**Hydraulic syringe robotic arm kit**

**Who it is for**
- Children of 8 and up, at home or in class. They build a small arm, fill it with water and see how a liquid carries force.
- A cheap product: cost decides wherever function allows.
- 50,000 kits a year.

**What it must do**
- Swing, raise and lower, bend at the elbow and grip, each from its own hand control.
- Take an empty 330 ml drink can (66 mm across, 115 mm tall, 15 g) off the table, lift it and set it down to one side.
- Reach at least 240 mm from the swing axis to the middle of the can.
- Swing through at least 55°.
- Stay where it is left when the hand lets go.

**Hand and load**
- A child gives a control at most 22 N, push or pull. That must be enough to work the arm, and must not break anything at the ends of travel.
- The arm must stay put on a desk while the controls are worked.

**Size and mass**
- Footprint on the desk no more than 260 × 180 mm.
- Complete kit no more than 450 g.

**Building it**
- Bare hands and one cross-head screwdriver; no glue pot.
- No step may need a push of more than 150 N, which is a child leaning on both hands.
- It must come apart again for refilling.

**Surroundings**
- Indoors, room temperature, clean tap water, some spills.
- No batteries or mains.

**Open**
- Materials, processes and suppliers.

# The design

**What the can and the hand ask for**

The can weighs 0.15 N, so the arm mostly lifts itself. As a generous case I put 150 g at the far end, 266 mm from the shoulder: 1.5 N × 0.266 m = 0.40 N m. The hand is the tighter limit, with 22 N and no help.

Each motion gets a master syringe at the hand and an equal slave at the joint, joined by one tube. Equal bores pass force and travel on 1:1, and one syringe serves in eight places. I take a 5 ml syringe with a 12 mm bore, 113 mm² of piston. A net 20 N at the slave is 20 / 113 = 0.18 MPa, or 1.8 bar, plus some 0.4 bar for the friction of its seal, which I expect a soft tube pushed on a Luer nozzle to hold without a clamp. A 10 ml syringe, with a bore of about 16 mm, would nearly halve the pressure but thicken every frame built round it, for force that nothing needs.

Pushing the plungers directly would spare four levers. But a slave at its 30 N peak, with about 9 N of friction in two seals, asks 39 N of the hand. So each master is worked by a lever with its ball 128 mm from the pivot. The syringe's line passes 71 to 80 mm from that pivot, which gives a leverage of 1.8 with the lever back and 1.6 with it forward. At the weak end 22 N gives 35 N at the master and some 26 N net at the slave.

The lever swings from 3° behind upright to 30° forward and moves its plunger 44 mm. A syringe takes 48.5 mm, or 5.5 ml, before the plunger reaches its retaining bead. With about 5.2 ml in each circuit's two syringes, a lever meets its stop before a plunger can come out.

**Three joints and no wrist**

The shoulder stands 151.5 mm above the table, the middle frame is 96 mm long, and the can's centre lies 197.5 mm ahead of the elbow. That reaches 274 mm at most.

The shoulder slave stands in front of the column and raises the arm as it extends. Its lever arm is 32 to 54 mm, so 20 N gives at least 0.64 N m against the 0.40. The front of the middle frame is then taken, so the elbow slave lies behind it and lowers the gripper as it extends. Lifting there is by suction, 7 to 8 N on a 23 mm arm at worst: at least 0.16 N m. Forearm and can ask about 0.08, by my estimate.

A parallel linkage would keep the can upright. It would add at least two bars and a wrist joint to a cheap kit, so I leave it out, and the can tilts with the gripper; whether that will do is open.

**Swinging with a crank**

A rack on the 55 mm turntable would turn it 83° with 40 mm of stroke, at an even torque. It needs teeth, a guide and another piece. A crank of 39.5 mm takes the same snap-in cap as the other joints. Its weakness is the dead centre, at −40°. Two screwed stoppers therefore end the swing at −27° and +37°, which is 64° in all. The slave's lever arm never falls below about 21 mm.

The swivel slave has to rock as the crank turns, so its cradle turns on a journal 6.2 mm across in a post on the base.

**Gripping**

The fourth slave lies in the gripper frame and pushes a slider. Two links 37.8 mm long turn the jaws about one shared post. Of 20 N, each link takes 10 / 0.79 = 12.6 N, on an arm of 34 mm: 0.42 N m a jaw, or about 9 N at 47 mm from the pivot. That is ample for an empty can. Open, the tips stand more than 80 mm apart, so a 66 mm can passes. Foam lines the jaws.

**Mouldings that a child can put together**

At 50,000 a year nearly every shape here carries a fork, a pin seat or a socket, so I injection-mould them. Cut sheet needs no moulds, but it would need many more pieces and fasteners. ABS is stiff enough for the frames and still lets a fork or an ear spring. Rails and levers are H sections, open along the mould's pull. Windows under the snap lips let the steel through, so the forks need no slides.

The hand loads the lever hardest. Pulled back against the cover's collar, 10.3 mm above the pins, it presses there with 22 × 128 / 10.3 = 273 N. The bending moment is 22 × 117.7 = 2,590 N mm. Two cheeks 2.8 mm thick and 10 mm deep have a section modulus of 93 mm³, so the stress is 28 MPa. Cheeks of 2 mm would see 39 MPa, about where ABS yields, so the cheeks thicken toward the foot.

The capped syringes hang on 3 mm pins that snap into forks. The frames join by 7 mm stub pins that snap into ears. Push fits hold by a few short crush ribs, since a full-length press fit would be beyond a child. Screws cut their own thread: eleven of 2.3 × 8 mm, and two washer-head screws of 2.6 mm for the turntable and the cradle.

Syringes, screws and PVC tube are bought. The foam pads are die-cut and self-adhesive. The balls are welded at the factory from two shells, because a solid 29 mm ball would cool slowly and sink.

**Tubes and order of building**

Three tubes run beside or through the column and under a hook on the base. The swivel's tube loops over the base's side edge. There is nothing electrical.

The base is built first: cradle, turntable, stoppers, then levers under their cover. The masters are filled, bled and joined to empty slaves while all of them lie loose. The gripper is built on its own, then the three frames are snapped together and plugged into the turntable. The other seven syringes go in last, so a master can be unclipped and its circuit refilled without taking the arm apart.

**Check against the brief**

- Four motions, each with its own control: met.
- Can off the table: to be tested. The jaws come down to the middle of a standing can only when they dip about 43°, so they meet it at a slant, and it tilts as it is carried. There its shoulder would run some 10 mm into the jaws' pivot, so it must be taken about 90 mm up, where a 36° dip clears it.
- Reach of 240 mm: met, 274 mm at most and 267 mm to a can taken so.
- Swing of 55°: met, 64°.
- Stays where it is left: to be tested. Only the friction of the pistons holds it, about 9 N against the shoulder's 12.5 N in the generous case. If the arm's real weight asks more than 9 N, the shoulder's pins need a tighter fit.
- 22 N is enough: met on paper for pushing, with some 26 N net at the slave where the shoulder needs 0.40 / 0.032 = 12.5 N. Drawing back is by suction, 7 to 8 N however hard the hand pulls, so the elbow's lift, the swivel's return and the jaws' opening are to be tested.
- 22 N does no harm: to be tested. The lever sees 28 MPa, a modest margin, and the cover's collar takes 273 N. A push against a stopped joint puts about 35 / 113 = 0.31 MPa, or 3 bar, on tubes that have no clamps. Repeated pulls and the collar's stress have to be worked out; tubes that slip need clips.
- Stays put on the desk: only when fixed, with putty or four household screws. The putty's hold is to be tested.
- Footprint: met, 232 × 163 mm over the grip ribs. Above the desk, the swivel syringe and its tube overhang one side by about 45 mm.
- Mass of 450 g: 390 g expected, to be weighed.
- Hands and a screwdriver: met, all 13 screws are cross-head and the pads self-adhesive.
- Push of 150 N: to be tested. With the ribs in its sockets overlapping by 0.1 mm a side and its own pads by 0.086 mm, the column would be the stiffest fit, at an estimated 129 N, and friction could put it anywhere from 64 to 184 N. So the ribs overlap by 0.06 mm and the pads by 0.056 mm. The grip falls with the overlap, here by at least a third, which brings even the highest friction down to 184 × 0.67 = 123 N as drawn. Moulding tolerance can add 0.02 mm a side, and with it a third: 164 N. So the sockets' mould must be trimmed to fit, and a trial must confirm a push below 150 N and show that the column still stands firm.
- Comes apart for refilling: met, the masters unclip and the tubes pull off.
- Tap water and spills: met, water doesn't attack ABS, PP, PVC or rubber; the steel screws need zinc plating.
- Cheap: not costed. The number of moulds is the main expense: 21 shapes, to be quoted before release.

design.py (build123d, millimetres) builds the pieces and their assembly, and ends with product, the parts list, where each made piece names the folder of its shop programs. Its other words: bodies: what moves as one, the first standing still; joins: how the copies of a body hold; joints: a tree, each at 0 in the pose drawn; loose: taken away before the rest moves; stops: copies that meet at the end of a range; loops: pins that close a linkage; couples: gears, screws, belts and cables; cables: drawn only; order: each copy with the way it comes from, and how far; show: about six seconds of the product at work; stands: false if it is held, hung or bolted down; mounted: what a wall, door or bench holds; along: threaded on before the wire is fixed; prop: only held or worked on; yearly: how many are made in a year; spec: the ratings, loads, sizes and flows of such a product; drives: what moves each axis; tools: tool points with their payload. Part 1 of 2:

FILE: design.py
"""Four-lever water-hydraulic toy arm: swivel, shoulder, elbow and gripper, each worked by a pair of 5 ml syringes."""

from functools import cache
from math import atan2, cos, degrees, dist, hypot, radians, sin, sqrt, tan

from build123d import *


# ---- Moulding and fits
DRAFT = 1.0
RIB_DRAFT = 0.6  # thin walls, ribs and bores
WALL = 1.6
CHEEK_T, WEB_T = 2, 3.4  # the H sections of rails and levers
PLAY = 0.25  # running fits
CRUSH, CRUSH_D, RELIEF = 0.2, 0.8, 0.15  # push fits hold by round crush ribs: interference, the ribs' size and the play between them
PEG_RIB_D = 0.5  # finer ribs, which spare the thin hubs round the pegs
PEG_RIBS, CAP_RIBS = 3, 6  # the ribs are few and short, so that a child's hands push each piece home
PEG_RIB_L, CAP_RIB_L, SPIGOT_RIB_L, SOCKET_RIB_L, POST_RIB_L = 3.6, 3.2, 4, 1.8, 3.5  # with their lead-ins
LEAD = 0.4  # lead-in chamfers
EDGE = 0.6  # rounded edges
FAR = 300

# ---- Screws for plastics
SCREW_D, SCREW_L, SCREW_HEAD_D, SCREW_HEAD_H = 2.3, 8, 4.4, 1.9
PILOT_D, CLEAR_D, SINK_D, BOSS_D = 1.8, 2.5, 4.8, 4.6
BIG_SCREW_D, BIG_PILOT_D, WASHER_D, WASHER_T = 2.6, 2.0, 8, 0.6
JOURNAL_D = 5.6  # the boss that the turntable's washer-head screw tightens on

# ---- Syringe, 5 ml, with a 6% Luer slip nozzle (ISO 80369-7)
BORE, BARREL_D, BARREL_L, BARREL_FLOOR = 12, 13.6, 58, 1.8
LUER_D, LUER_L, LUER_TAPER, LUER_BORE, LUER_LEAD = 4, 8.5, 0.06, 2, 0.5
FLANGE_W, FLANGE_H, FLANGE_END, FLANGE_T, FLANGE_RIM, FLANGE_DISH = 26, 15.6, 9, 1.2, 0.9, 0.3
BEAD_D = 11.2  # keeps the plunger in
PISTON_L, PISTON_CONE, PISTON_SQUEEZE, DISC_T = 5.5, 1, 0.15, 1
KNOB = [(2, PISTON_L), (2, 3.6), (3.2, 3.6), (3.2, 2.6), (2.2, 1.6), (0, 1.6)]  # the plunger's tip inside the piston
PLUNGER_L = 72.5  # piston's shoulder to the middle of the head
HEAD_D, HEAD_T, STEM_W, STEM_T, NECK_W = 14, 1.5, 10.8, 1, 7
TUBE_D, CUFF_D = 4.5, 5.5  # soft clear PVC with a 3 mm bore, and where it is stretched over a nozzle

# ---- Caps and the snap forks that carry their pins
PIN_D, PIN_END = 3, 15.4
CAP_D, CAP_L, CAP_FLOOR, CAP_HOLE, CAP_PLAY = 16.6, 14, 1.5, 7, 0.1
SHOE_W, SHOE_T, SHOE_DEPTH = 17, 5, 8
FORK_X, FORK_W, FORK_WEB, FORK_ROOT, FORK_TIP = 8.8, 5.8, 1.5, 7.2, 3.4
LONG_FORK, FORK_MOUTH, LONG_MOUTH = 9, 2.4, 2.3  # prongs that reach further than this spring more easily, and take deeper lips
GUSSET_W, GUSSET_H = 1.7, 4.5
LIP_W = 1.6  # the lips are at the prongs' free edge, where these can spring
SEAT_R = PIN_D / 2 + 0.1
CAP_PIN = CAP_L / 2 - CAP_FLOOR  # the pins, from the barrel's front

# ---- Base plate
BASE_W, NOSE_W, BASE_FRONT, BASE_CORNER, BASE_REAR = 161, 58, -31, 45, 201
DECK, DECK_T, RIM_T, STEP_Z, STEP_IN, STEP_END = 13, 2.5, 2.4, 6.5, 1.4, 152
GRIP_RIBS_Y = (165, 175)
PITCH = 40
LEVER_X = [(k - 1.5) * PITCH for k in range(4)]
WINDOW_W, WINDOW_L, WINDOW_Y = 27, 30, (118, 161)
POCKET_X, POCKET_Y, POCKET_Z = 76, (58, 82.5), 6
CLIP_Y, CLIP_Z, CLIP_POST, CLIP_POST_Z = 87, 26.5, 8.2, 21
FIXING_D, FIXINGS = 4, [(side * x, y) for x, y in ((45, 16), (68, 145)) for side in (-1, 1)]
HOOK_X, HOOK_Y, HOOK_W, HOOK_L, HOOK_GAP = -50, 42, 5, 17.5, TUBE_D + 0.6  # tube holder
UNDER_RIB_T, UNDER_RIB_H, UNDER_RIBS_Y = 1.6, 4, (141.5, 183)  # shallow ribs between the windows
NOSE_RIB_Z, NOSE_RIBS_Y = 0.5, (-16, 0, 16, 36, 96)  # deep ribs under the arm

# ---- Levers and their cover
LEVER_Y, LEVER_W, LEVER_D, LEVER_L = 190.5, 9, 10, 128
LEVER_Z, LEVER_PIN_D, LEVER_PIN_END, WELL_Z = 15.7, 5, 8, 10.2  # the foot turns in a well, which sets its pins far below the collar
SEAT_L, SEAT_H, SHROUD_L, COVER_RIB_T = 6, 1.2, 10, 1.3  # the pins lie on seats beside the well, under ribbed shrouds of the cover
LEVER_BACK = 3  # degrees past upright at the collar, with the master's plunger still 4 mm short of its bead
FOOT_CHEEK_T = 2.8  # the cheeks thicken toward the foot, where the collar bends the lever
BRACKET_Y, BRACKET_W, BRACKET_H, BRACKET_PIN = 78, 36, 12, 17
SLOT_W, SLOT_L, SLOT_PITCH, LEVER_SLOT_Y = 2.7, 8, 17, 13
BALL_D, BALL_WALL, BALL_FLAT, SPIGOT_D, SPIGOT_L = 29, 3.4, 12.9, 5.6, 8
BALL_STEP_R, BALL_STEP_H = BALL_D / 2 - BALL_WALL / 2, 1.5  # the ball is two welded shells that meet in a step
DIRECTOR_H = 0.4  # a 90 degree energy director on the step, drawn as moulded: it melts away in the ultrasonic weld
LEVER_TOP = LEVER_L - BALL_FLAT
COVER_W, COVER_Y, COVER_TOP, COVER_WALL, COVER_BOSS_Z = 156, (180.5, 200), 21, 1.5, 16.8
COLLAR_W, COLLAR_Y, COLLAR_Z, COLLAR_LAND = 14, (185.5, 199), (23, 26), 2
COVER_SCREWS = [(x, LEVER_Y) for x in (-73, -PITCH, 0, PITCH, 73)]
NOTCH_W = LEVER_W + 2 * PLAY
NOTCH_END = LEVER_Y + LEVER_D / 2 / cos(radians(LEVER_BACK)) + (COLLAR_Z[1] - COLLAR_LAND - LEVER_Z) * tan(radians(LEVER_BACK))

# ---- Swivel
DISC_D, DISC_Z, HUB_D, HUB_Z = 55, (11.8, 14.3), 15, 16.5
SOCKET_Z, SOCKET_WALL, SOCKET_PLAY = 37.4, 1.9, 0.35
SOCKET_CRUSH, PAD_CRUSH = 0.06, 0.03  # a side, at the socket's ribs and the column's pads, where the socket's taper adds 0.026; light, as both rails go home at once
POST_Y, POST_W, POST_Z, PEDESTAL_W = (15.5, 24), 8, 41.5, 10
CRANK_R, SWIVEL_Z = 39.5, 32.3
HINGE_L, HINGE_W, HINGE_END_W, HINGE_T = 35.6, 13.6, 11, 3  # its ends are narrower, and pass the stoppers
STRAP_L, STRAP_T, FLARE_L, FLARE_H = 11, 2, 4, 4
HOLDER_AT, HOLDER_FLANGE, HOLDER_END, HOLDER_Z, HOLDER_POST_D, HOLDER_FOOT = (42, 50), -8, 9, (22.8, 37), 9.2, 7
HOLDER_JOURNAL_D, HOLDER_PLAY, HOLDER_FLOOR = 6.2, 0.2, 2.4  # the post is the base's, and the holder's journal runs right through it
HOLDER_TIP_D = HOLDER_JOURNAL_D - 2 * (HOLDER_Z[0] - HOLDER_FOOT) * tan(radians(RIB_DRAFT))
HOLDER_LIP, HOLDER_LIP_X = 0.5, (-3, 5)
HORN_W, HORN_H = 2.6, 3
STOP_ANGLE, STOP_R, STOP_W, STOP_TOP, STOP_SCREW_R, STOP_BOSS_Z = 36, (22.2, 36.5), 7.2, 20, 32.5, 15.3
SWIVEL_SWING, SWIVEL_MIDDLE = 32, 5  # the stoppers are set round to that middle, so that the crank stays clear of its dead centre with the slave drawn in
STOP_PLACES = [Rot(0, 0, SWIVEL_MIDDLE + angle) for angle in (STOP_ANGLE, 180 - STOP_ANGLE)]

# ---- The three frames
FRAME_W, RAIL_W, FRAME_D = 40, 8.5, 9.5
EAR_W, EAR_T, EAR_CORNER, STUB_D = 12.6, 2.6, 1, 7
STUB_END, EAR_SPRING = 22.2, 1.1  # the stubs end just inside the ears, so that each ear springs only this far to let one in
EAR_X = FRAME_W / 2 + PLAY
COLUMN_Y, SHOULDER_Z, COLUMN_RAIL_W, COLUMN_D = -7.2, 151.5, 7, 10
COLUMN_RAIL_X = (FRAME_W - COLUMN_RAIL_W) / 2
HEAD_PLATE = (-16.8, -14.2)
RUNG_H, RUNG_FACE, COLUMN_PIN = 13.5, 3, (-53.5, 17.3)  # pins: along the frame, and out of its front
COLUMN_SLOTS_Y = (-22, -39, -73, -90, -107)
MIDDLE_L, BOX_H, BOX_FACE, MIDDLE_PIN, BACK_PIN, BACK_RUNG = 96, 13, 14, (71.5, 27), (14.5, -15), 21.5
MIDDLE_SLOTS_Y, FORE_SLOTS_Y = (27, 43, 59), (-15, -32)
BEVEL_Y, BEVEL_W, BEVEL_H = (14, 85), 0.8, 3.4  # along the middle frame's rear edges
ELBOW_DROP, TAIL, TAIL_BOX, TAIL_PIN = 20.3, 51.5, 15.5, (42.5, -12.7)
TAIL_RIBS_Y = (12.5, 19.5)
FLANGE_Y, BED_Y, SADDLE_T = -84.8, -71, 7.4
TROUGH_W, TROUGH_D, TROUGH_R, TROUGH_END = 22, 9.3, 7.5, -143

# ---- Gripper; heights are from the syringe's axis
SADDLE_SCREW_X, SADDLE_BOSS_D, SADDLE_FOOT_D, SADDLE_BOSS_H, SADDLE_TOP, SADDLE_SEAT, HOOD_L = 17.2, 7.6, 6, 7.3, 10, 3, 11
SEAM_W, SEAM_DEPTH = 0.8, 0.3  # across the saddle's crown
SLIDER_Y, SLIDER_X, SLIDER_L, SLIDER_T, SLIDER_GUIDE, SLIDER_HEAD = -115.2, 15.5, 12, 1.8, 14, 3.2
SLIDER_POST_Z, SLIDER_BOSS_Z = 3.2, 9
JAW_Y, JAW_Z, JAW_T, JAW_BEND, JAW_SHUT = -150.2, (-5, 9.5), 6.4, 7.5, 25
FACETS = ((37.5, -4), (38.5, -65), (36, -128.5))  # length and heading
JAW_BOSS, KNUCKLE_D = (38.5, 5), 9.6
LINK_W, LINK_T, LINK_EYE_D, LINK_FLOOR = 6.4, 4.3, 8.2, 1.1
PEG_D, PEG_NECK_D, PEG_NECK_H, PEG_HEAD_D, PEG_HEAD_H = 4, 6.4, 2.6, 9.5, 1.5
PEG_SEAT = -4  # each peg is pushed home on the floor of a blind hole, which leaves the jaws their end play
PEG_L = JAW_Z[1] + PLAY - PEG_SEAT
PAD_T, PAD_W, PAD_START, PAD_SHORT, TIP_PAD_L = 2, 12, 9, 3, 6.5
TONGUE_Z, TONGUE_W = JAW_Z[0] - PLAY, 11
PEG_BOSS_D, PEG_BOSS_Z = 7, 5.4  # both jaws turn on this hollow post, which takes the middle peg
SLIDER_FLOOR = -TROUGH_D - PLAY
FLANGE_SLOT = (FLANGE_Y - FLANGE_T / 2 - 0.2, FLANGE_Y + FLANGE_T / 2 + 0.2)
LINK_SPAN = (JAW_BOSS[0] - SLIDER_X, JAW_Y + JAW_BOSS[1] - SLIDER_Y)
LINK_L = hypot(*LINK_SPAN)
CAN_D, CAN_H, CAN_RIM_D, CAN_Y, CAN_TOP = 66, 115, 52, -197.5, 55

# ---- Pose, in degrees
SHOULDER_LEAN, GRIPPER_DIP = 31, 25.5
LEVER_LEAN = (4.2, 11, 26.2, 11.5)

# ---- Travel from that pose, in degrees and mm. The stoppers end the swivel's, and the tip pads the gripper's closing. All the rest ends at a master,
# before any plunger reaches its bead: pulled back, its lever meets the collar; pushed home, its piston meets the barrel's floor.
SWIVEL_RANGE = [SWIVEL_MIDDLE - SWIVEL_SWING, SWIVEL_MIDDLE + SWIVEL_SWING]
SHOULDER_RANGE, ELBOW_RANGE, GRIP_RANGE = [-9.5, 48], [-24.5, 47], [-9, 15.5]


# ---- Sketches and drafted features. Every moulding is modelled with its mould's pull along Z.
def oblong(x0, x1, y0, y1, r=0):
    with BuildSketch(mode=Mode.PRIVATE) as sketch:
        with Locations(((x0 + x1) / 2, (y0 + y1) / 2)):
            Rectangle(abs(x1 - x0), abs(y1 - y0))
        if r:
            fillet(sketch.vertices(), r)
    return sketch.sketch


def disc(d, x=0, y=0):
    with BuildSketch(mode=Mode.PRIVATE) as sketch:
        with Locations((x, y)):
            Circle(d / 2)
    return sketch.sketch


def outline(*corners):
    """A polygon through (x, y), or (x, y, radius) where the corner is round."""
    with BuildSketch(mode=Mode.PRIVATE) as sketch:
        Polygon(*[corner[:2] for corner in corners], align=None)
        for corner in corners:
            if len(corner) > 2:
                fillet(sketch.vertices().sort_by_distance(corner[:2])[0], corner[2])
    return sketch.sketch


def symmetric(*half):
    """An outline from its right half."""
    return outline(*half, *[(-x, *rest) for x, *rest in reversed(half) if x])


def arch(width, centre, end, taper=RIB_DRAFT):
    """A round end about (0, centre), whose sides open out by the draft as far as y = end."""
    way, r, a = 1 if end > centre else -1, width / 2, radians(taper)
    touch = (r * cos(a), centre - way * r * sin(a))
    mouth = r / cos(a) + abs(end - centre) * tan(a)
    with BuildSketch(mode=Mode.PRIVATE) as sketch:
        with BuildLine():
            ThreePointArc(touch, (0, centre - way * r), (-touch[0], touch[1]))
            Polyline(touch, (mouth, end), (-mouth, end), (-touch[0], touch[1]))
        make_face()
    return sketch.sketch


def rise(sketch, z0, z1, mode=Mode.ADD, taper=DRAFT, edge=0):
    """Extrudes a plan from z0 to z1, up or down; it narrows by the draft on its way, and edge rounds its far end."""
    with BuildPart(mode=Mode.PRIVATE) as feature:
        extrude(sketch, amount=abs(z1 - z0), dir=(0, 0, 1))
        if taper:
            draft(feature.faces().sort_by(Axis.Z)[1:-1], Plane.XY, taper)
        if edge:
            fillet(feature.edges().group_by(Axis.Z)[-1], edge)
    solid = feature.part if z1 > z0 else feature.part.mirror(Plane.XY)
    add(solid.moved(Pos(0, 0, z0)), mode=mode)


def both_ways(sketch, half, edge=0):
    """Extrudes a plan to both sides of the parting at z = 0."""
    for way in (1, -1):
        rise(sketch, 0, way * half, edge=edge)


def pocket(sketch, z0, z1, taper=RIB_DRAFT):
    """Sinks a plan from its mouth at z0 to z1."""
    rise(sketch, z0, z1, Mode.SUBTRACT, taper)


def span(sketch, y0, y1, z0, z1, mode=Mode.ADD, taper=RIB_DRAFT):
    """Runs a front view (x, z) from y0 to y1, between two heights; its ends lean in from z0 by the draft."""
    with BuildPart(mode=Mode.PRIVATE) as feature:
        rise(oblong(-FAR, FAR, y0, y1), z0, z1, taper=taper)
        extrude(Plane.XZ * sketch, amount=FAR, both=True, mode=Mode.INTERSECT)
    add(feature.part, mode=mode)


def bore(d, z0, z1, taper=0):
    """A hole that is entered at z0, with a lead-in, and has its size at z1."""
    way, mouth = 1 if z1 > z0 else -1, d / 2 + abs(z1 - z0) * tan(radians(taper))
    with BuildPart(mode=Mode.PRIVATE) as feature:
        revolve(Plane.XZ * outline((0, z0), (mouth + LEAD, z0), (mouth, z0 + way * LEAD), (d / 2, z1), (0, z1)), Axis.Z)
    add(feature.part, mode=Mode.SUBTRACT)


def crush_rib(length, d=CRUSH_D):
    """A round rib up from z = 0, with a pointed lead-in. It grips with its crest, at x = 0; its wall is toward +X."""
    r = d / 2
    with BuildPart(mode=Mode.PRIVATE) as rib:
        revolve(Plane.XZ * outline((0, 0), (r, 0), (r, length - d), (r / 4, length), (0, length)), Axis.Z)
    add(rib.part.moved(Pos(r, 0)))


def peg_seat(mouth):
    """A blind hole from its mouth down to the floor that stops a peg, with fine crush ribs at its lower end."""
    bore(PEG_D + RELIEF, mouth, PEG_SEAT, RIB_DRAFT)
    with PolarLocations((PEG_D - CRUSH) / 2, PEG_RIBS), Locations((0, 0, PEG_SEAT)):
        crush_rib(PEG_RIB_L, PEG_RIB_D)


def web_slots(places, depth):
    """Small windows in the web of an H section."""
    with Locations(*[(0, y) for y in places]):
        pocket(oblong(-SLOT_W / 2, SLOT_W / 2, -SLOT_L / 2, SLOT_L / 2, 0.7), depth / 2, -depth / 2, 0)


def axle(d, end, y=0, z=0, lead=LEAD):
    """A pin along X, from -end to end."""
    with BuildPart(mode=Mode.PRIVATE) as feature:
        with Locations((0, y, z)):
            Cylinder(d / 2, 2 * end, rotation=(0, 90, 0))
        chamfer(feature.edges().filter_by(GeomType.CIRCLE), lead)
    return feature.part


def either_side(x, y=0):
    return Locations((-x, y), (x, y))


SIDEWAYS = Rot(0, 0, -90)  # a front view's x becomes -y, and its run is along X


def fork_lips(reach):
    """Half the gap between a fork's lips, and the height at which they begin."""
    half = (LONG_MOUTH if reach > LONG_FORK else FORK_MOUTH) / 2
    return half, reach + sqrt(SEAT_R**2 - half**2)


@cache
def fork_slot(reach, below):
    """The room between a fork's prongs, up to their lips, and the window under it that the steel comes through."""
    _, lip = fork_lips(reach)
    with BuildPart(mode=Mode.PRIVATE) as slot:
        span(arch(2 * SEAT_R, reach, -below), FORK_WEB, 2 * FORK_W, -below, lip)
        with Locations(SIDEWAYS):
            span(symmetric((FORK_W + 0.9, -below), (FORK_W + 0.1, lip)), -FORK_ROOT, FORK_ROOT, -below, lip, Mode.INTERSECT)
    return slot.part


@cache
def fork(reach):
    """A snap fork on z = 0, for a pin along Y at z = reach: a cradle carries the pin and two lips keep it there."""
    top, (mouth, lip), side = reach + FORK_TIP, fork_lips(reach), FORK_ROOT / 2
    with BuildPart(mode=Mode.PRIVATE) as prongs:
        span(symmetric((side, 0), (side - 0.3, reach + 1.4, 3), (side - 1, top)), 0, FORK_W, 0, top)
        if reach > LONG_FORK:
            span(symmetric((side + GUSSET_W, 0), (side - 0.3, GUSSET_H)), 0, FORK_WEB, 0, top)
        span(arch(2 * SEAT_R, reach, top), -1, FORK_W - LIP_W, top, 0, Mode.SUBTRACT, 0)
        span(symmetric((mouth, reach), (mouth, lip + 0.3), (SEAT_R + 0.2, top)), -1, FORK_W + 1, top, 0, Mode.SUBTRACT, 0)
    return prongs.part


def fork_places(y, z, way=1, x=0):
    """Where a pair of forks stands on a face at z, pointing up (1) or down (-1)."""
    return [Pos(x + side * FORK_X, y, z) * Rot(0, 0, -side * 90) * Rot(0, 90 - way * 90, 0) for side in (-1, 1)]


def forks(places, reach, below):
    with Locations(*places):
        add(fork(reach))
        add(fork_slot(reach, below), mode=Mode.SUBTRACT)


# ---- Base
def base_plan(inset=0):
    slant = atan2(BASE_CORNER - BASE_FRONT, (BASE_W - NOSE_W) / 2)
    nose = (NOSE_W / 2 - inset * tan(slant / 2), BASE_FRONT + inset, 12 - inset)
    corner = (BASE_W / 2 - inset, BASE_CORNER + inset * tan((radians(90) - slant) / 2), 12 - inset)
    return symmetric(nose, corner, (BASE_W / 2 - inset, BASE_REAR - inset, max(2 - inset, 0.8)))


CLIP_PLACES = [place for x in LEVER_X for place in fork_places(CLIP_Y, CLIP_POST_Z, x=x)]
CLIP_FORK = (CLIP_Z - CLIP_POST_Z, WALL + 0.5)
HOOK_WINDOW = (HOOK_X, HOOK_X + HOOK_L + 1, HOOK_Y - HOOK_W / 2 - 0.6, HOOK_Y + HOOK_W / 2 + 0.6)


@cache
def make_base_plate():
    under, half = DECK - DECK_T, BASE_W / 2
    with BuildPart() as base:
        # stepped rim, at full width beside the levers, with two grip ribs a side
        rise(base_plan(), 0, STEP_Z, edge=EDGE)
        rise(base_plan(STEP_IN), STEP_Z, DECK, edge=EDGE)
        with BuildPart():
            rise(base_plan(), 0, DECK, edge=EDGE)
            extrude(Plane.YZ * outline((STEP_END - STEP_Z, 0), (FAR, 0), (FAR, 2 * STEP_Z + 1), (STEP_END + STEP_Z + 1, 2 * STEP_Z + 1)), amount=FAR, both=True, mode=Mode.INTERSECT)
        with Locations(*[(side * half, y) for side in (-1, 1) for y in GRIP_RIBS_Y]):
            rise(oblong(-0.9, 0.9, -2.5, 2.5, 0.7), 0, DECK - 1)
        # open underside
        pocket(base_plan(RIM_T), 0, STEP_Z - RIM_T, DRAFT)
        pocket(base_plan(RIM_T + STEP_IN), STEP_Z - RIM_T, under, DRAFT)
        pocket(oblong(RIM_T + 0.1 - half, half - RIM_T - 0.1, STEP_END + 9, BASE_REAR - RIM_T - 0.1, 1), STEP_Z - RIM_T, under, DRAFT)
        with BuildPart():
            t = UNDER_RIB_T / 2
            with Locations(*[(x, 0) for x in (0, *LEVER_X)]):
                rise(oblong(-t, t, BASE_FRONT, NOSE_RIBS_Y[-1]), under, NOSE_RIB_Z, taper=RIB_DRAFT)
            with Locations(*[(x, 0) for x in LEVER_X]):
                rise(oblong(-t, t, NOSE_RIBS_Y[-1], BASE_REAR), under, under - UNDER_RIB_H, taper=RIB_DRAFT)
            for places, z in ((NOSE_RIBS_Y, NOSE_RIB_Z), (UNDER_RIBS_Y, under - UNDER_RIB_H)):
                with Locations(*[(0, y) for y in places]):
                    rise(oblong(-half, half, -t, t), under, z, taper=RIB_DRAFT)
            rise(base_plan(RIM_T), 0, DECK, Mode.INTERSECT, 0)
        # a sunk pocket before each master, for nozzle and tube
        rise(oblong(-POCKET_X - 2, POCKET_X + 2, POCKET_Y[0] - 2, POCKET_Y[1] + 2), under, POCKET_Z - 2)
        for x in LEVER_X:
            pocket(oblong(max(x - PITCH / 2 + 1, -POCKET_X), min(x + PITCH / 2 - 1, POCKET_X), *POCKET_Y, 0.8), DECK, POCKET_Z, DRAFT)
        with Locations(*[(x, y) for x in (-PITCH, 0, PITCH) for y in WINDOW_Y]):
            pocket(oblong(-WINDOW_W / 2, WINDOW_W / 2, -WINDOW_L / 2, WINDOW_L / 2, 1.2), DECK, under, DRAFT)
        # hollow clip posts for the masters
        with Locations(*[(x + side * (FORK_X + CLIP_POST / 2), CLIP_Y) for x in LEVER_X for side in (-1, 1)]):
            rise(oblong(-CLIP_POST / 2 - 0.1, CLIP_POST / 2 + 0.1, -CLIP_POST / 2, CLIP_POST / 2), DECK, CLIP_POST_Z, taper=RIB_DRAFT)
            pocket(oblong(-2.8, 2.8, -2.4, 2.4), under, CLIP_POST_Z - WALL)
        forks(CLIP_PLACES, *CLIP_FORK)
        # turntable recess and journal, seats for the stoppers
        rise(disc(DISC_D + 3), under, DISC_Z[0] - DECK_T)
        pocket(disc(DISC_D + 4 * PLAY), DECK, DISC_Z[0], DRAFT)
        rise(disc(JOURNAL_D), DISC_Z[0], HUB_Z + PLAY, taper=RIB_DRAFT, edge=0.3)
        rise(disc(JOURNAL_D), under, NOSE_RIB_Z)
        pocket(disc(BIG_PILOT_D + 1), NOSE_RIB_Z, under - UNDER_RIB_H)
        bore(BIG_PILOT_D, HUB_Z + PLAY, 0)
        with Locations(*STOP_PLACES):
            rise(disc(STOP_W + 4, STOP_SCREW_R), under, DISC_Z[0] - DECK_T)
            pocket(stopper_plan(0.15), DECK, DISC_Z[0])
        with Locations(*[place * Pos(STOP_SCREW_R, 0) for place in STOP_PLACES]):
            rise(disc(BOSS_D), DISC_Z[0], STOP_BOSS_Z, taper=RIB_DRAFT)
            rise(disc(BOSS_D + 0.4), under, NOSE_RIB_Z, taper=RIB_DRAFT)
            pocket(disc(PILOT_D + 0.8), NOSE_RIB_Z, under - UNDER_RIB_H)
            bore(PILOT_D, STOP_BOSS_Z, 0)
        # hollow post, the bearing of the swivel syringe's holder; its bore tapers as the journal does
        with Locations(HOLDER_AT):
            rise(disc(HOLDER_POST_D), DECK, HOLDER_Z[0], taper=RIB_DRAFT)
            rise(disc(HOLDER_JOURNAL_D + 4), under, HOLDER_FOOT + PLAY)
            bore(HOLDER_TIP_D + HOLDER_PLAY, HOLDER_Z[0], HOLDER_FOOT, RIB_DRAFT)
        # the levers' wells and seats, and the cover's bosses
        with Locations(*[(x, 0) for x in LEVER_X]):
            rise(oblong(-NOTCH_W / 2 - 2, NOTCH_W / 2 + 2, COVER_Y[0] - 1.5, NOTCH_END + 1.3), under, WELL_Z - 2)
            pocket(oblong(-NOTCH_W / 2, NOTCH_W / 2, COVER_Y[0] + 0.5, NOTCH_END, 0.3), DECK, WELL_Z, DRAFT)
        with Locations(*[Pos(x + side * (NOTCH_W / 2 + LEVER_PIN_END) / 2, LEVER_Y) * SIDEWAYS for x in LEVER_X for side in (-1, 1)]):
            rise(oblong(-SEAT_L / 2, SEAT_L / 2, -1.4, 1.4), DECK, DECK + SEAT_H)
            span(arch(LEVER_PIN_D + PLAY, LEVER_Z, COVER_TOP), -2, 2, COVER_TOP, DECK, Mode.SUBTRACT)
        with Locations(*COVER_SCREWS):
            rise(disc(BOSS_D + 0.4), DECK, COVER_BOSS_Z)
            rise(disc(BOSS_D + 0.4), under, under - 2)
            bore(PILOT_D, COVER_BOSS_Z, 0)
        # holes for 4 mm household screws
        with Locations(*FIXINGS):
            rise(disc(FIXING_D + 4.4), under, 0)
            pocket(disc(FIXING_D + 0.6), DECK, 0)
        # the hook that three tubes slide under, over its window
        pocket(oblong(*HOOK_WINDOW), under, DECK)
        top = DECK + HOOK_GAP
        hook = outline((HOOK_X - 2.2, DECK), (HOOK_X, DECK), (HOOK_X + 0.1, top), (HOOK_X + HOOK_L - 2, top), (HOOK_X + HOOK_L - 1, top - 0.8), (HOOK_X + HOOK_L, top - 0.8), (HOOK_X + HOOK_L - 0.1, top + 2, 1), (HOOK_X - 2, top + 2, 2))
        span(hook, HOOK_Y - HOOK_W / 2, HOOK_Y + HOOK_W / 2, DECK, top + 2)
    return base.part


def lever_pin_slot(side):
    """The blind slot in the cover that holds one of a lever's pins down on its seat, about the lever's place."""
    with BuildPart(mode=Mode.PRIVATE) as slot:
        with Locations(Pos(0, LEVER_Y) * Rot(0, 0, -side * 90)):
            for view in (arch(LEVER_PIN_D + PLAY, LEVER_Z, DECK), symmetric((SEAT_L / 2 + PLAY, DECK), (SEAT_L / 2 + 0.2, DECK + SEAT_H + 0.2))):
                span(view, NOTCH_W / 2 - 0.2, LEVER_PIN_END + PLAY + 0.1, DECK, COVER_TOP)
    return slot.part


@cache
def make_lever_cover():
    half, (front, rear), wall = COVER_W / 2, COVER_Y, COVER_WALL
    levers = [(x, 0) for x in LEVER_X]
    with BuildPart() as cover:
        rise(oblong(-half, half, front, rear, 1.5), DECK, COVER_TOP, edge=EDGE)
        pocket(oblong(wall - half, half - wall, front + wall, rear - wall), DECK, COVER_TOP - wall, DRAFT)
        # a walled notch for each lever, with a collar that is its back stop; the walls tie the collar to the slots for the pins
        with Locations(*levers):
            rise(oblong(-COLLAR_W / 2, COLLAR_W / 2, front + 0.5, rear - 0.5), COVER_TOP - wall, DECK, taper=RIB_DRAFT)
            pocket(oblong(-NOTCH_W / 2, NOTCH_W / 2, NOTCH_END + wall - 0.3, rear - wall), DECK, COVER_TOP - wall)
            shroud = LEVER_PIN_END + PLAY + WALL + 0.3
            rise(oblong(-shroud, shroud, LEVER_Y - SHROUD_L / 2, LEVER_Y + SHROUD_L / 2), COVER_TOP - wall, DECK, taper=RIB_DRAFT)
        # cross ribs beside the screws keep the cover from twisting
        with Locations(*[(x + side * (SINK_D / 2 + COVER_RIB_T - 0.2), 0) for x, _ in COVER_SCREWS for side in (-1, 1) if abs(x + side * SINK_D) < half - wall]):
            rise(oblong(-COVER_RIB_T / 2, COVER_RIB_T / 2, front + 0.5, rear - 0.5), COVER_TOP - wall, DECK, taper=RIB_DRAFT)
        with Locations(*[Pos(x, 0) * Rot(0, 0, 90) for x in LEVER_X]):
            collar = outline((COLLAR_Y[0], COVER_TOP), (COLLAR_Y[1], COVER_TOP), (COLLAR_Y[1] - 0.1, COLLAR_Z[1], EDGE), (NOTCH_END - 1, COLLAR_Z[1]), (COLLAR_Y[0] + 0.3, COLLAR_Z[0], 1))
            span(collar, -COLLAR_W / 2, COLLAR_W / 2, COVER_TOP, COLLAR_Z[1], taper=DRAFT)
        with Locations(*levers):
            pocket(oblong(-NOTCH_W / 2 - 0.1, NOTCH_W / 2 + 0.1, front - 1, NOTCH_END), COLLAR_Z[1], DECK)
            pocket(oblong(-NOTCH_W / 2 - 0.1, NOTCH_W / 2 + 0.1, LEVER_Y, NOTCH_END + (COLLAR_LAND + 0.5) * tan(radians(LEVER_BACK))), COLLAR_Z[1] + 0.5, COLLAR_Z[1] - 2 * COLLAR_LAND, LEVER_BACK)
            for side in (-1, 1):
                add(lever_pin_slot(side), mode=Mode.SUBTRACT)
        with Locations(*COVER_SCREWS):
            rise(disc(SINK_D + 2.4), COVER_TOP - wall, COVER_BOSS_Z)
            pocket(disc(SINK_D), COVER_TOP, COVER_BOSS_Z + WALL)
            pocket(disc(CLEAR_D), COVER_TOP, DECK, 0)
    return cover.part


# ---- Levers. Levers and frames lie along Y from their pivot, with their front toward +Z.
LEVER_FORKS = fork_places(BRACKET_Y, LEVER_D / 2)
LEVER_FORK = (BRACKET_PIN - LEVER_D / 2, WALL)


@cache
def make_lever():
    x, half, inner, low, high = LEVER_W / 2, LEVER_D / 2, LEVER_W / 2 - CHEEK_T, BRACKET_Y - BRACKET_H / 2, BRACKET_Y + BRACKET_H / 2
    channel_end, foot = LEVER_TOP - SPIGOT_L - 2, ((x - FOOT_CHEEK_T, -LEVER_D), (x - FOOT_CHEEK_T, LEVER_SLOT_Y), (inner, low))
    with BuildPart() as lever:
        both_ways(oblong(-x, x, 0, LEVER_TOP), half, 0.4)
        with Locations(SIDEWAYS):
            for way in (1, -1):
                span(disc(LEVER_D), -x, x, 0, way * half, taper=DRAFT)
        add(axle(LEVER_PIN_D, LEVER_PIN_END))
        # bracket, hollow from behind
        rise(oblong(-BRACKET_W / 2, BRACKET_W / 2, low, high, 3), 0, half, edge=0.4)
        with either_side((x + BRACKET_W / 2 - WALL) / 2):
            reach = (BRACKET_W / 2 - WALL - x) / 2
            pocket(oblong(-reach, reach, low + WALL, high - WALL, 1.4), 0, half - WALL)
        # H section, with three windows in the web
        pocket(symmetric(*foot), half, WEB_T / 2, DRAFT)
        pocket(oblong(-inner, inner, high, channel_end), half, WEB_T / 2, DRAFT)
        pocket(symmetric(*foot, (inner, channel_end)), -half, -WEB_T / 2, DRAFT)
        pocket(oblong(0.1 - inner, inner - 0.1, low + WALL, high - WALL), -WEB_T / 2, half - WALL)
        web_slots([LEVER_SLOT_Y + k * SLOT_PITCH for k in range(3)], LEVER_D)
        forks(LEVER_FORKS, *LEVER_FORK)
        with Locations(Rot(-90, 0, 0)):
            bore(SPIGOT_D, LEVER_TOP, LEVER_TOP - SPIGOT_L - 0.5)
    return lever.part


@cache
def make_ball_top():
    with BuildPart() as shell:
        Sphere(BALL_D / 2)
        Sphere(BALL_D / 2 - BALL_WALL, mode=Mode.SUBTRACT)
        split(bisect_by=Plane.XY)
        bore(2 * BALL_STEP_R, 0, BALL_STEP_H)
    return shell.part


@cache
def make_ball_bottom():
    inner, r = BALL_D / 2 - BALL_WALL, SPIGOT_D / 2 - 0.04
    floor_z, tip = BALL_WALL - BALL_FLAT - 0.6, -BALL_FLAT - SPIGOT_L
    with BuildPart() as shell:
        with BuildSketch(Plane.XZ):
            with BuildLine():
                flat, floor_r = sqrt(BALL_D**2 / 4 - BALL_FLAT**2), sqrt(inner**2 - floor_z**2)
                ridge = (inner + 0.1 + BALL_STEP_R - LEAD) / 2
                director = (ridge - DIRECTOR_H, BALL_STEP_H), (ridge, BALL_STEP_H + DIRECTOR_H), (ridge + DIRECTOR_H, BALL_STEP_H)
                Polyline((inner, 0), (inner + 0.1, BALL_STEP_H), *director, (BALL_STEP_R - LEAD, BALL_STEP_H), (BALL_STEP_R, BALL_STEP_H - LEAD), (BALL_STEP_R, 0), (BALL_D / 2, 0))
                RadiusArc((BALL_D / 2, 0), (flat, -BALL_FLAT), BALL_D / 2)
                Polyline((flat, -BALL_FLAT), (r, -BALL_FLAT), (r - 0.08, tip + LEAD), (r - 0.08 - LEAD, tip), (0, tip), (0, tip + 2), (1, tip + 2), (1.2, floor_z), (floor_r, floor_z))
                RadiusArc((floor_r, floor_z), (inner, 0), -inner)
            make_face()
        revolve(axis=Axis.Z)
        with Locations(*[Rot(0, 0, 45 + 90 * k) * Pos((SPIGOT_D + CRUSH) / 2, 0, -BALL_FLAT) * Rot(0, 180, 0) for k in range(4)]):
            crush_rib(SPIGOT_RIB_L)
    return shell.part


# ---- Swivel
def post_plan(width, grow=0):
    """The crank post: round to the front, flat to the rear."""
    return arch(width + 2 * grow, POST_Y[0] + POST_W / 2, POST_Y[1] + grow, 0)


@cache
def make_turntable():
    bottom, top = DISC_Z
    x, y = COLUMN_RAIL_W / 2, COLUMN_D / 2
    with BuildPart() as table:
        rise(disc(DISC_D), bottom, top, edge=0.4)
        rise(disc(HUB_D), top, HUB_Z, edge=0.4)
        with BuildPart(mode=Mode.SUBTRACT):  # cored ring under the hub
            rise(disc(HUB_D - 2 * WALL), bottom, HUB_Z - 2.2)
            rise(disc(JOURNAL_D + 2 * WALL), HUB_Z - 2.2, bottom, Mode.SUBTRACT)
        bore(JOURNAL_D + PLAY, bottom, HUB_Z, RIB_DRAFT)
        # sockets that grip the column's rails
        with either_side(COLUMN_RAIL_X, COLUMN_Y):
            rise(oblong(-x - SOCKET_WALL, x + SOCKET_WALL, -y - SOCKET_WALL, y + SOCKET_WALL, 0.8), top, SOCKET_Z, taper=RIB_DRAFT)
            pocket(oblong(-x - SOCKET_PLAY, x + SOCKET_PLAY, -y - SOCKET_PLAY, y + SOCKET_PLAY), SOCKET_Z, top)
            crests = [Pos(side * (x - CHEEK_T / 2), y - SOCKET_CRUSH, top) * Rot(0, 0, 90) for side in (-1, 1)]
            with Locations(*[Rot(0, 0, turn) * crest for turn in (0, 180) for crest in crests]):
                crush_rib(SOCKET_RIB_L)
        # hollow crank post; its pedestal meets the stoppers
        rise(post_plan(PEDESTAL_W), top, SWIVEL_Z - STRAP_L / 2, taper=RIB_DRAFT)
        rise(post_plan(POST_W), SWIVEL_Z - STRAP_L / 2, POST_Z, taper=RIB_DRAFT, edge=EDGE)
        pocket(post_plan(POST_W, -1.4), POST_Z, top)
        with Locations((0, POST_Y[0] + POST_W / 2, SWIVEL_Z - STRAP_L / 2)), PolarLocations(0, 3, angular_range=180, endpoint=True), Locations((-(POST_W + CRUSH) / 2, 0)):
            crush_rib(POST_RIB_L)
    return table.part


def stopper_plan(grow=0):
    return outline((STOP_R[0], -STOP_W / 2 - grow), (STOP_R[1] + grow, -STOP_W / 2 - grow, 2.5), (STOP_R[1] + grow, STOP_W / 2 + grow, 2.5), (STOP_R[0], STOP_W / 2 + grow))


@cache
def make_stopper():
    nose = DISC_Z[1] + PLAY
    with BuildPart() as stopper:
        rise(stopper_plan(), nose, STOP_TOP, edge=EDGE)
        with BuildPart():
            rise(stopper_plan(), nose, DISC_Z[0])
            pocket(disc(DISC_D + 4 * PLAY), DISC_Z[0], nose)
        pocket(oblong(STOP_R[0] + WALL, DISC_D / 2 - 0.2, WALL - STOP_W / 2, STOP_W / 2 - WALL), nose, STOP_TOP - WALL)
        with Locations((STOP_SCREW_R, 0)):
            pocket(disc(SINK_D), DISC_Z[0], STOP_BOSS_Z)
            pocket(disc(SINK_D), STOP_TOP, STOP_BOSS_Z + WALL)
            pocket(disc(CLEAR_D), STOP_TOP, DISC_Z[0], 0)
    return stopper.part


HINGE_PLACE = Location(Plane((0, POST_Y[1], SWIVEL_Z), x_dir=(0, 0, 1), z_dir=(0, 1, 0)))
HINGE_FORKS = fork_places(0, HINGE_T)
HINGE_FORK = (CRANK_R - POST_Y[1] - HINGE_T, HINGE_T)


def strap_room():
    """The inside of the hinge piece's strap, and the window over it."""
    with BuildPart(mode=Mode.PRIVATE) as room:
        with Locations(SIDEWAYS):
            span(arch(POST_W, POST_Y[0] + POST_W / 2 - POST_Y[1], HINGE_T), -STRAP_L / 2 - 0.6, STRAP_L / 2 + 0.6, HINGE_T, -HINGE_W, taper=2)
    return room.part


@cache
def make_hinge_piece():
    flare = STRAP_L / 2 + FLARE_L
    with BuildPart() as hinge:
        edge = ((flare, HINGE_W / 2, 3), (SWIVEL_Z - STOP_TOP, HINGE_END_W / 2, 3), (HINGE_L / 2, HINGE_END_W / 2, 3))
        rise(symmetric(*[(x, -y, r) for x, y, r in edge], *reversed(edge)), 0, HINGE_T, edge=0.4)
        with Locations(SIDEWAYS):
            span(arch(HINGE_W - 0.4, POST_Y[0] - STRAP_T + HINGE_W / 2 - POST_Y[1], 0), -STRAP_L / 2, STRAP_L / 2, 0, -HINGE_W)
        # the strap's legs flare out along the plate, past the window and under the forks
        for side in (-1, 1):
            span(symmetric((flare, 0), (STRAP_L / 2 - 0.5, -FLARE_H)), *sorted((side * (PEDESTAL_W / 2 + 0.05), side * (HINGE_W / 2 - 0.1))), 0, -FLARE_H)
        add(strap_room(), mode=Mode.SUBTRACT)
        forks(HINGE_FORKS, *HINGE_FORK)
    return hinge.part


def flange_plan(grow=0):
    w, h, end = FLANGE_W / 2 + grow, FLANGE_H / 2 + grow, FLANGE_END / 2 + grow
    return symmetric((4, -h, 6), (w, -end, 2), (w, end, 2), (4, h, 6))


def holder_lip_room():
    """The room under the holder's two lips, down through its floor."""
    r = BARREL_D / 2 + 0.05
    with BuildPart(mode=Mode.PRIVATE) as room:
        with Locations(SIDEWAYS):
            span(arch(2 * r, SWIVEL_Z, HOLDER_Z[0]), HOLDER_LIP_X[0] - 0.4, HOLDER_LIP_X[1] + 0.4, HOLDER_Z[0], SWIVEL_Z + sqrt(r**2 - (r - HOLDER_LIP) ** 2))
        pocket(oblong(-FAR, FAR, -r + 1.4, r - 1.4), HOLDER_Z[1], HOLDER_Z[0])
    return room.part


@cache
def make_syringe_holder():
    """The cradle of the swivel slave, with the barrel along +X."""
    bottom, top = HOLDER_Z
    r, slot = BARREL_D / 2 + 0.05, (HOLDER_FLANGE - 0.15, HOLDER_FLANGE + FLANGE_T + 0.25)
    rear, front, wide, narrow = slot[0] - WALL, slot[1] + WALL, FLANGE_W / 2 + 2, r + 1.8
    with BuildPart() as holder:
        rise(outline((rear, -wide, 1), (front, -wide, 1), (front, -narrow), (HOLDER_END, -narrow, 0.8), (HOLDER_END, narrow, 0.8), (front, narrow), (front, wide, 1), (rear, wide, 1)), bottom, top, taper=RIB_DRAFT)
        pocket(oblong(slot[0] - 0.1, slot[1] + 0.1, -FLANGE_W / 2 - 0.3, FLANGE_W / 2 + 0.3), top, bottom + WALL)
        pocket(oblong(front, HOLDER_END - WALL, 0.05 - r, r - 0.05), top, bottom + HOLDER_FLOOR)
        # two horns on the rear wall guide the flange into its slot
        for side in (-1, 1):
            with Locations(SIDEWAYS):
                horn = ((0, top), (0.6, top + HORN_H, 0.4), (HORN_W - 0.6, top + HORN_H, 0.4), (HORN_W, top))
                span(outline(*[(side * (BORE / 2 + 0.1 + y), *rest) for y, *rest in horn]), rear + 0.15, slot[0] - 0.1, top, top + HORN_H)
        with Locations(SIDEWAYS):
            span(arch(2 * r, SWIVEL_Z, top), slot[1] - 0.5, HOLDER_END + 1, top, bottom, Mode.SUBTRACT)
            span(arch(BORE, SWIVEL_Z, top), rear - 1, slot[1], top, bottom, Mode.SUBTRACT)
        # lips that snap over the barrel
        for side in (-1, 1):
            with Locations(SIDEWAYS):
                span(outline((side * (r + 0.5), SWIVEL_Z), (side * (r - HOLDER_LIP), SWIVEL_Z), (side * (r - HOLDER_LIP), top - 1.8), (side * (r + 0.1), top), (side * (r + 0.5), top)), *HOLDER_LIP_X, SWIVEL_Z, top)
        add(holder_lip_room(), mode=Mode.SUBTRACT)
        # journal, with a round root; the cradle rests on the post's top
        journal, tip = HOLDER_JOURNAL_D / 2, HOLDER_TIP_D / 2
        revolve(Plane.XZ * outline((0, HOLDER_FOOT), (tip, HOLDER_FOOT, 0.3), (journal, bottom, 0.6), (journal + 1, bottom), (journal + 1, bottom + 1), (0, bottom + 1)), Axis.Z)
        pocket(disc(BIG_SCREW_D + 0.2), bottom + HOLDER_FLOOR, HOLDER_FOOT + SCREW_L + 1)
        bore(BIG_PILOT_D - 0.1, HOLDER_FOOT, HOLDER_FOOT + SCREW_L + 1, RIB_DRAFT)
    return holder.part


# ---- Frames
COLUMN_FORKS = fork_places(COLUMN_PIN[0], RUNG_FACE)
COLUMN_FORK = (COLUMN_PIN[1] - RUNG_FACE, CHEEK_T)


def ear_grooves():
    """The ways in for the stub pins, inside a pair of ears whose holes lie on the X axis: from -Z, a ramp springs each ear over its stub"""
    hole, catch, mouth = (STUB_D + PLAY) / 2, STUB_END - EAR_SPRING, STUB_END - LEAD + PLAY + 0.05
    floor = symmetric((catch - 0.05, 0), (catch, -hole), (mouth, -EAR_W / 2), (mouth, -EAR_W))
    flare = 5
    wide = STUB_D / 2 + 0.05 + (EAR_W / 2 + 0.5) * tan(radians(flare))
    span(floor, -wide, wide, -EAR_W / 2 - 0.5, 0, Mode.SUBTRACT, flare)


@cache
def make_column():
    half, x, foot, mouth = COLUMN_D / 2, COLUMN_RAIL_W / 2, DISC_Z[1] - SHOULDER_Z, SOCKET_Z - SHOULDER_Z
    low, high, outer, pad = COLUMN_PIN[0] - RUNG_H / 2, COLUMN_PIN[0] + RUNG_H / 2, EAR_X + EAR_T, half + SOCKET_PLAY + PAD_CRUSH
    with BuildPart() as column:
        # two H rails with slotted webs
        with either_side(COLUMN_RAIL_X):
            both_ways(oblong(-x, x, foot, HEAD_PLATE[1] - 1), half, 0.4)
            both_ways(oblong(0.5 - x, x - 0.5, mouth - 4, mouth - 1), pad, 0.3)  # pads that wedge in the socket's mouth
            for way in (1, -1):
                for y0, y1 in ((foot + WALL, low), (high, HEAD_PLATE[0])):
                    pocket(oblong(CHEEK_T - x, x - CHEEK_T, y0, y1), way * pad, way * WEB_T / 2, DRAFT)
            web_slots(COLUMN_SLOTS_Y, COLUMN_D)
        # rung: a plate with ribs behind it
        inner = FRAME_W / 2 - CHEEK_T
        rise(oblong(-inner, inner, low, high), 0, RUNG_FACE)
        rise(oblong(-inner, inner, low, high), 0, -half)
        pocket(oblong(-inner, inner, low - 0.5, high + 0.5), half, RUNG_FACE, DRAFT)
        for x0, x1 in ((-inner, -FORK_X), (WALL - FORK_X, FORK_X - WALL), (FORK_X, inner)):
            pocket(oblong(x0, x1, low + CHEEK_T, high - CHEEK_T), -half, RUNG_FACE - CHEEK_T, DRAFT)
        forks(COLUMN_FORKS, *COLUMN_FORK)
        # head: a plate that turns up into two round ears; the stubs enter from the rear, and the slave's thrust bears on the holes' full depth
        with BuildPart():
            both_ways(symmetric((outer, HEAD_PLATE[0], 2 * EAR_CORNER), (outer, EAR_W), (EAR_X, EAR_W), (EAR_X, HEAD_PLATE[1], EAR_CORNER)), EAR_W)
            extrude(Plane.YZ * arch(EAR_W, 0, HEAD_PLATE[0] - 1, 0).rotate(Axis.Z, -90), amount=FAR, both=True, mode=Mode.INTERSECT)
        ear_grooves()
        add(axle(STUB_D + PLAY, FRAME_W), mode=Mode.SUBTRACT)
    return column.part


def ladder(y0, y1, slots=()):
    """Opens a frame between two rungs: a window between two H rails, with slots in their webs."""
    inner, x = FRAME_W / 2 - RAIL_W, RAIL_W / 2 - CHEEK_T
    for way in (1, -1):
        pocket(oblong(-inner, inner, y0, y1), way * FRAME_D / 2, 0, DRAFT)
        with either_side(inner + RAIL_W / 2):
            pocket(oblong(-x, x, y0, y1), way * FRAME_D / 2, way * WEB_T / 2, DRAFT)
    if slots:
        with either_side(inner + RAIL_W / 2):
            web_slots(slots, FRAME_D)


def round_off(y, gap, way):
    """Cuts a frame's front (1) or rear (-1) half away between its cheeks, for gap to each side of y, and rounds off the rails' inner walls there."""
    half, inner = FRAME_D / 2, FRAME_W / 2 - CHEEK_T
    with Locations(Pos(0, y) * SIDEWAYS):
        span(symmetric((gap + 0.1, 0), (gap + 0.3, way * (half - 0.5), 3.2), (gap + 5, way * (half + 0.1)), (gap + 5, way * (half + 1))), -inner, inner, way * (half + 1), 0, Mode.SUBTRACT)


BOX_FORKS = fork_places(MIDDLE_PIN[0], BOX_FACE)
BOX_FORK = (MIDDLE_PIN[1] - BOX_FACE, WALL)
BACK_FORKS = fork_places(BACK_PIN[0], -FRAME_D / 2, -1)
BACK_FORK = (-BACK_PIN[1] - FRAME_D / 2, WALL)

@cache
def make_middle_frame():
    x, half, inner = FRAME_W / 2, FRAME_D / 2, FRAME_W / 2 - CHEEK_T
    low, high = MIDDLE_PIN[0] - BOX_H / 2, MIDDLE_PIN[0] + BOX_H / 2
    with BuildPart() as frame:
        both_ways(oblong(-x, x, 0, MIDDLE_L), half, 0.4)
        # round ends with their stub pins
        for y in (0, MIDDLE_L):
            with Locations(Pos(0, y) * SIDEWAYS):
                for way in (1, -1):
                    span(disc(FRAME_D), -x, x, 0, way * half, taper=DRAFT)
            add(axle(STUB_D, STUB_END, y))
        ladder(BACK_RUNG, low, MIDDLE_SLOTS_Y)
        ladder(high, MIDDLE_L - half)
        # both ends and the lower rung are hollow from the front
        for y in (0, MIDDLE_L):
            with Locations(Pos(0, y) * SIDEWAYS):
                span(arch(FRAME_D - 2 * WALL, 0, half), -inner, inner, half, -half, Mode.SUBTRACT)
        pocket(oblong(-inner, inner, half, BACK_RUNG - WALL), half, WALL - half, DRAFT)
        round_off(BACK_RUNG - WALL, WALL, 1)
        forks(BACK_FORKS, *BACK_FORK)
        # box for the shoulder slave's forks, hollow from behind; the rails' inner walls are rounded off beside it
        rise(oblong(-x, x, low, high), 0, BOX_FACE, edge=0.4)
        pocket(oblong(-inner, inner, low + WALL, high - WALL), 0, BOX_FACE - WALL, DRAFT)
        round_off(MIDDLE_PIN[0], BOX_H / 2, -1)
        forks(BOX_FORKS, *BOX_FORK)
        # the rear edges are bevelled between the two ends, and run out at a slant
        for side in (-1, 1):
            span(outline((side * (x - BEVEL_W), -half), (side * (x + BEVEL_W), -half), (side * x, BEVEL_H - half)), *BEVEL_Y, -half, BEVEL_H - half, Mode.SUBTRACT, 45)
    return frame.part


TAIL_FORKS = fork_places(TAIL_PIN[0], -FRAME_D / 2, -1)
TAIL_FORK = (-TAIL_PIN[1] - FRAME_D / 2, WALL)


def flange_slot(way):
    span(flange_plan(0.2), *FLANGE_SLOT, 0, way * FLANGE_H, Mode.SUBTRACT)


@cache
def make_gripper_frame():
    """Its origin is on the syringe's axis, above the elbow; the tail is toward +Y."""
    x, half, inner, outer, ear = FRAME_W / 2, FRAME_D / 2, FRAME_W / 2 - CHEEK_T, EAR_X + EAR_T, EAR_W / 2
    shoulder, trough = FLANGE_Y + SADDLE_T / 2 + PLAY, TROUGH_W / 2
    with BuildPart() as frame:
        both_ways(oblong(-x, x, shoulder, TAIL, 1), half, 0.4)
        with Locations(*[(side * x, y) for side in (-1, 1) for y in TAIL_RIBS_Y]):
            both_ways(oblong(-1, 1, -2, 2, 0.8), half - 0.4)
        ladder(shoulder + WALL, -ear, FORE_SLOTS_Y)
        ladder(ear, TAIL - TAIL_BOX)
        pocket(oblong(-inner, inner, TAIL - TAIL_BOX + WALL, TAIL - WALL), half, WALL - half, DRAFT)
        forks(TAIL_FORKS, *TAIL_FORK)
        # bridge, with the two ears of the elbow
        rise(oblong(-outer, outer, -ear - 0.2, ear + 0.2), 0, half + EDGE, edge=1)
        rise(oblong(-outer + 0.5, outer - 0.5, -ear, ear), 0, -half)
        pocket(oblong(-inner, inner, WALL - ear, ear - WALL), -half, half + EDGE - WALL, DRAFT)
        span(arch(2 * TUBE_D + 1, -TUBE_D - 0.9, -half - 1, DRAFT), -ear - 1, 0, -half - 1, 0, Mode.SUBTRACT)  # way for the tube
        with Locations(SIDEWAYS):
            for side in (-1, 1):
                span(arch(EAR_W - 0.1, -ELBOW_DROP, 0), *sorted((side * (EAR_X - 0.2), side * outer)), 0, -ELBOW_DROP - ear)
        with Locations((0, 0, -ELBOW_DROP)):
            ear_grooves()
        add(axle(STUB_D + PLAY, FRAME_W, z=-ELBOW_DROP), mode=Mode.SUBTRACT)
        # syringe bed, with the flange's groove between two screw bosses
        pocket(oblong(RAIL_W - x, x - RAIL_W, shoulder - 1, shoulder + 2), half, 0, DRAFT)
        rise(oblong(RAIL_W - x - 0.5, x - RAIL_W + 0.5, FLANGE_Y - SADDLE_T / 2, BED_Y), 0, -TROUGH_D)
        rise(oblong(-SADDLE_SCREW_X, SADDLE_SCREW_X, FLANGE_Y - 2.4, shoulder + 0.5), 0, -SADDLE_BOSS_H + 0.5)
        with either_side(SADDLE_SCREW_X, FLANGE_Y):
            rise(disc(SADDLE_FOOT_D), 0, -SADDLE_BOSS_H)
            bore(PILOT_D, 0, -TROUGH_D)
        # trough for the slider, and the tongue that the jaws turn on
        rise(oblong(-trough, trough, TROUGH_END, FLANGE_Y, 0.8), 0, -TROUGH_D, edge=0.4)
        rise(arch(TONGUE_W, JAW_Y, TROUGH_END + 1, 0), TONGUE_Z, -TROUGH_D)
        with Locations((0, JAW_Y)):
            rise(disc(PEG_BOSS_D), TONGUE_Z, PEG_BOSS_Z, taper=RIB_DRAFT)
            pocket(disc(PEG_D + 0.6), -TROUGH_D, PEG_SEAT - 2)
            peg_seat(PEG_BOSS_Z)
        span(disc(2 * TROUGH_R), TROUGH_END + WALL, FLANGE_SLOT[0] - WALL, 0, -TROUGH_D, Mode.SUBTRACT)
        span(disc(BARREL_D + 0.1), FLANGE_SLOT[0] - 2, BED_Y + 1, 0, -TROUGH_D, Mode.SUBTRACT)
        flange_slot(-1)
        # cored from below
        with either_side(trough - WALL - 1.1):
            pocket(oblong(-1.1, 1.1, TROUGH_END + WALL, FLANGE_SLOT[0] - WALL), -TROUGH_D, -5)
        with either_side(trough - WALL):
            pocket(oblong(-1.1, 1.1, FLANGE_SLOT[1] + WALL, BED_Y - WALL), -TROUGH_D, -WALL)
    return frame.part


# ---- Gripper
@cache
def make_syringe_cover():
    """Its origin is the middle of the barrel's flange."""
    half, r = SADDLE_T / 2, BARREL_D / 2
    with BuildPart() as cover:
        with BuildSketch(mode=Mode.PRIVATE) as crown:
            with BuildLine():
                ends = (SADDLE_SCREW_X - 2, SADDLE_BOSS_H - 0.6), (2 - SADDLE_SCREW_X, SADDLE_BOSS_H - 0.6)
                ThreePointArc(ends[0], (0, SADDLE_TOP), ends[1])
                Polyline(ends[0], (SADDLE_SCREW_X - 1.8, 0), (1.8 - SADDLE_SCREW_X, 0), ends[1])
            make_face()
        span(crown.sketch, -half + 1, half - 1, 0, SADDLE_TOP, taper=DRAFT)
        with BuildSketch(mode=Mode.PRIVATE) as seam:
            add(oblong(*[end[0] for end in ends], ends[0][1], SADDLE_TOP + 1))
            add(crown.sketch.moved(Pos(0, -SEAM_DEPTH)), mode=Mode.SUBTRACT)
        span(seam.sketch, -SEAM_W / 2, SEAM_W / 2, SADDLE_TOP + 1, 0, Mode.SUBTRACT)
        span(symmetric((r + 2.6, 0), (r - 0.3, r + 2, 1)), 0, HOOD_L, 0, SADDLE_TOP, taper=DRAFT)
        span(disc(BORE + 0.6 + 2 * WALL), -HOOD_L, 0, 0, SADDLE_TOP, taper=DRAFT)
        with either_side(SADDLE_SCREW_X):
            rise(disc(SADDLE_BOSS_D), 0, SADDLE_BOSS_H, edge=0.4)
            pocket(disc(SINK_D), SADDLE_BOSS_H, SADDLE_SEAT)
            pocket(disc(CLEAR_D), SADDLE_BOSS_H, 0, 0)
        span(disc(BARREL_D + 0.1), 0, HOOD_L + 1, 0, SADDLE_TOP, Mode.SUBTRACT)
        span(disc(BORE + 0.6), -HOOD_L - 1, 0.5, 0, SADDLE_TOP, Mode.SUBTRACT)
        with Locations((0, -FLANGE_Y)):
            flange_slot(1)
    return cover.part


def slider_plan():
    return oblong(-SLIDER_X - SLIDER_L / 2, SLIDER_X + SLIDER_L / 2, -SLIDER_L / 2, SLIDER_L / 2, SLIDER_L / 2 - 0.5)


@cache
def make_slider_bottom():
    bottom, ledge, guide = SLIDER_FLOOR - SLIDER_T, -LINK_T - PLAY, TROUGH_W / 2 + PLAY / 2
    with BuildPart() as slider:
        rise(slider_plan(), bottom, SLIDER_FLOOR)
        rise(oblong(-guide - WALL, guide + WALL, 1 - SLIDER_L / 2, SLIDER_GUIDE), bottom, ledge)
        # posts for the links' eyes, on hollow shoulders
        with either_side(SLIDER_X):
            rise(disc(LINK_EYE_D), SLIDER_FLOOR, ledge)
            rise(disc(BOSS_D), ledge, SLIDER_POST_Z, taper=RIB_DRAFT)
            pocket(disc(LINK_EYE_D - 2 * WALL), bottom, ledge - WALL, DRAFT)
            bore(PILOT_D - 0.1, SLIDER_POST_Z, ledge - WALL, RIB_DRAFT)
        pocket(oblong(-guide - 0.05, guide + 0.05, -SLIDER_L, 2 * SLIDER_GUIDE), ledge, SLIDER_FLOOR)
    return slider.part


@cache
def make_slider_top():
    top, slot = PLAY + SLIDER_T, (SLIDER_HEAD - HEAD_T / 2 - 0.15, SLIDER_HEAD + HEAD_T / 2 + 0.15)
    front, rear, r = slot[0] - WALL, slot[1] + WALL, HEAD_D / 2
    with BuildPart() as slider:
        rise(slider_plan(), PLAY, top, edge=EDGE)
        with either_side(SLIDER_X):
            rise(disc(SADDLE_BOSS_D), top, SLIDER_BOSS_Z, edge=0.4)
            pocket(disc(SINK_D), PLAY, SLIDER_POST_Z)
            pocket(disc(SINK_D), SLIDER_BOSS_Z, SLIDER_POST_Z + WALL)
            pocket(disc(CLEAR_D), SLIDER_BOSS_Z, 0, 0)
        # hump over the plunger's head, and the cheeks that reach down into the trough, braced by two ribs
        span(disc(HEAD_D + 4), front, rear, top, HEAD_D, taper=DRAFT)
        span(disc(10, 0, 0.6), -3.5, SLIDER_HEAD - 1.2, top, HEAD_D, taper=DRAFT)
        for y0, y1 in ((front, slot[0]), (slot[1], rear)):
            span(disc(2 * (TROUGH_R - PLAY)), y0, y1, PLAY, -r + 1.5)
        rise(oblong(-4.4, 4.4, -4.5, front + 0.5), PLAY, -r + 1.5)
        pocket(oblong(WALL - 4.5, 4.5 - WALL, WALL - 4.5, front), -r + 1.5, top)
        pocket(oblong(WALL - 4.5, 4.5 - WALL, -SLIDER_L / 2, 0), -r + 1.5, PLAY)
        span(disc(HEAD_D + 0.3), *slot, PLAY, HEAD_D, Mode.SUBTRACT)
        span(arch(NECK_W + 0.6, 0, -r), SLIDER_HEAD, SLIDER_L, -r, HEAD_D, Mode.SUBTRACT)
    return slider.part


@cache
def make_link():
    """From the slider's post, along +X, to the peg at the jaw."""
    with BuildPart() as link:
        rise(oblong(0, LINK_L, -LINK_W / 2, LINK_W / 2), 0, -LINK_T, edge=0.4)
        for x, depth in ((0, -LINK_T), (LINK_L, PEG_SEAT - LINK_FLOOR)):
            rise(disc(LINK_EYE_D, x), 0, depth)
        pocket(oblong(LINK_EYE_D / 2, LINK_L - LINK_EYE_D / 2, 1.4 - LINK_W / 2, LINK_W / 2 - 1.4), 0, WALL - LINK_T, DRAFT)
        bore(BOSS_D + PLAY, -LINK_T, 0)
        with Locations((LINK_L, 0)):
            peg_seat(0)
    return link.part


def heading(angle, length=1):
    return Vector(cos(radians(angle)), sin(radians(angle))) * length
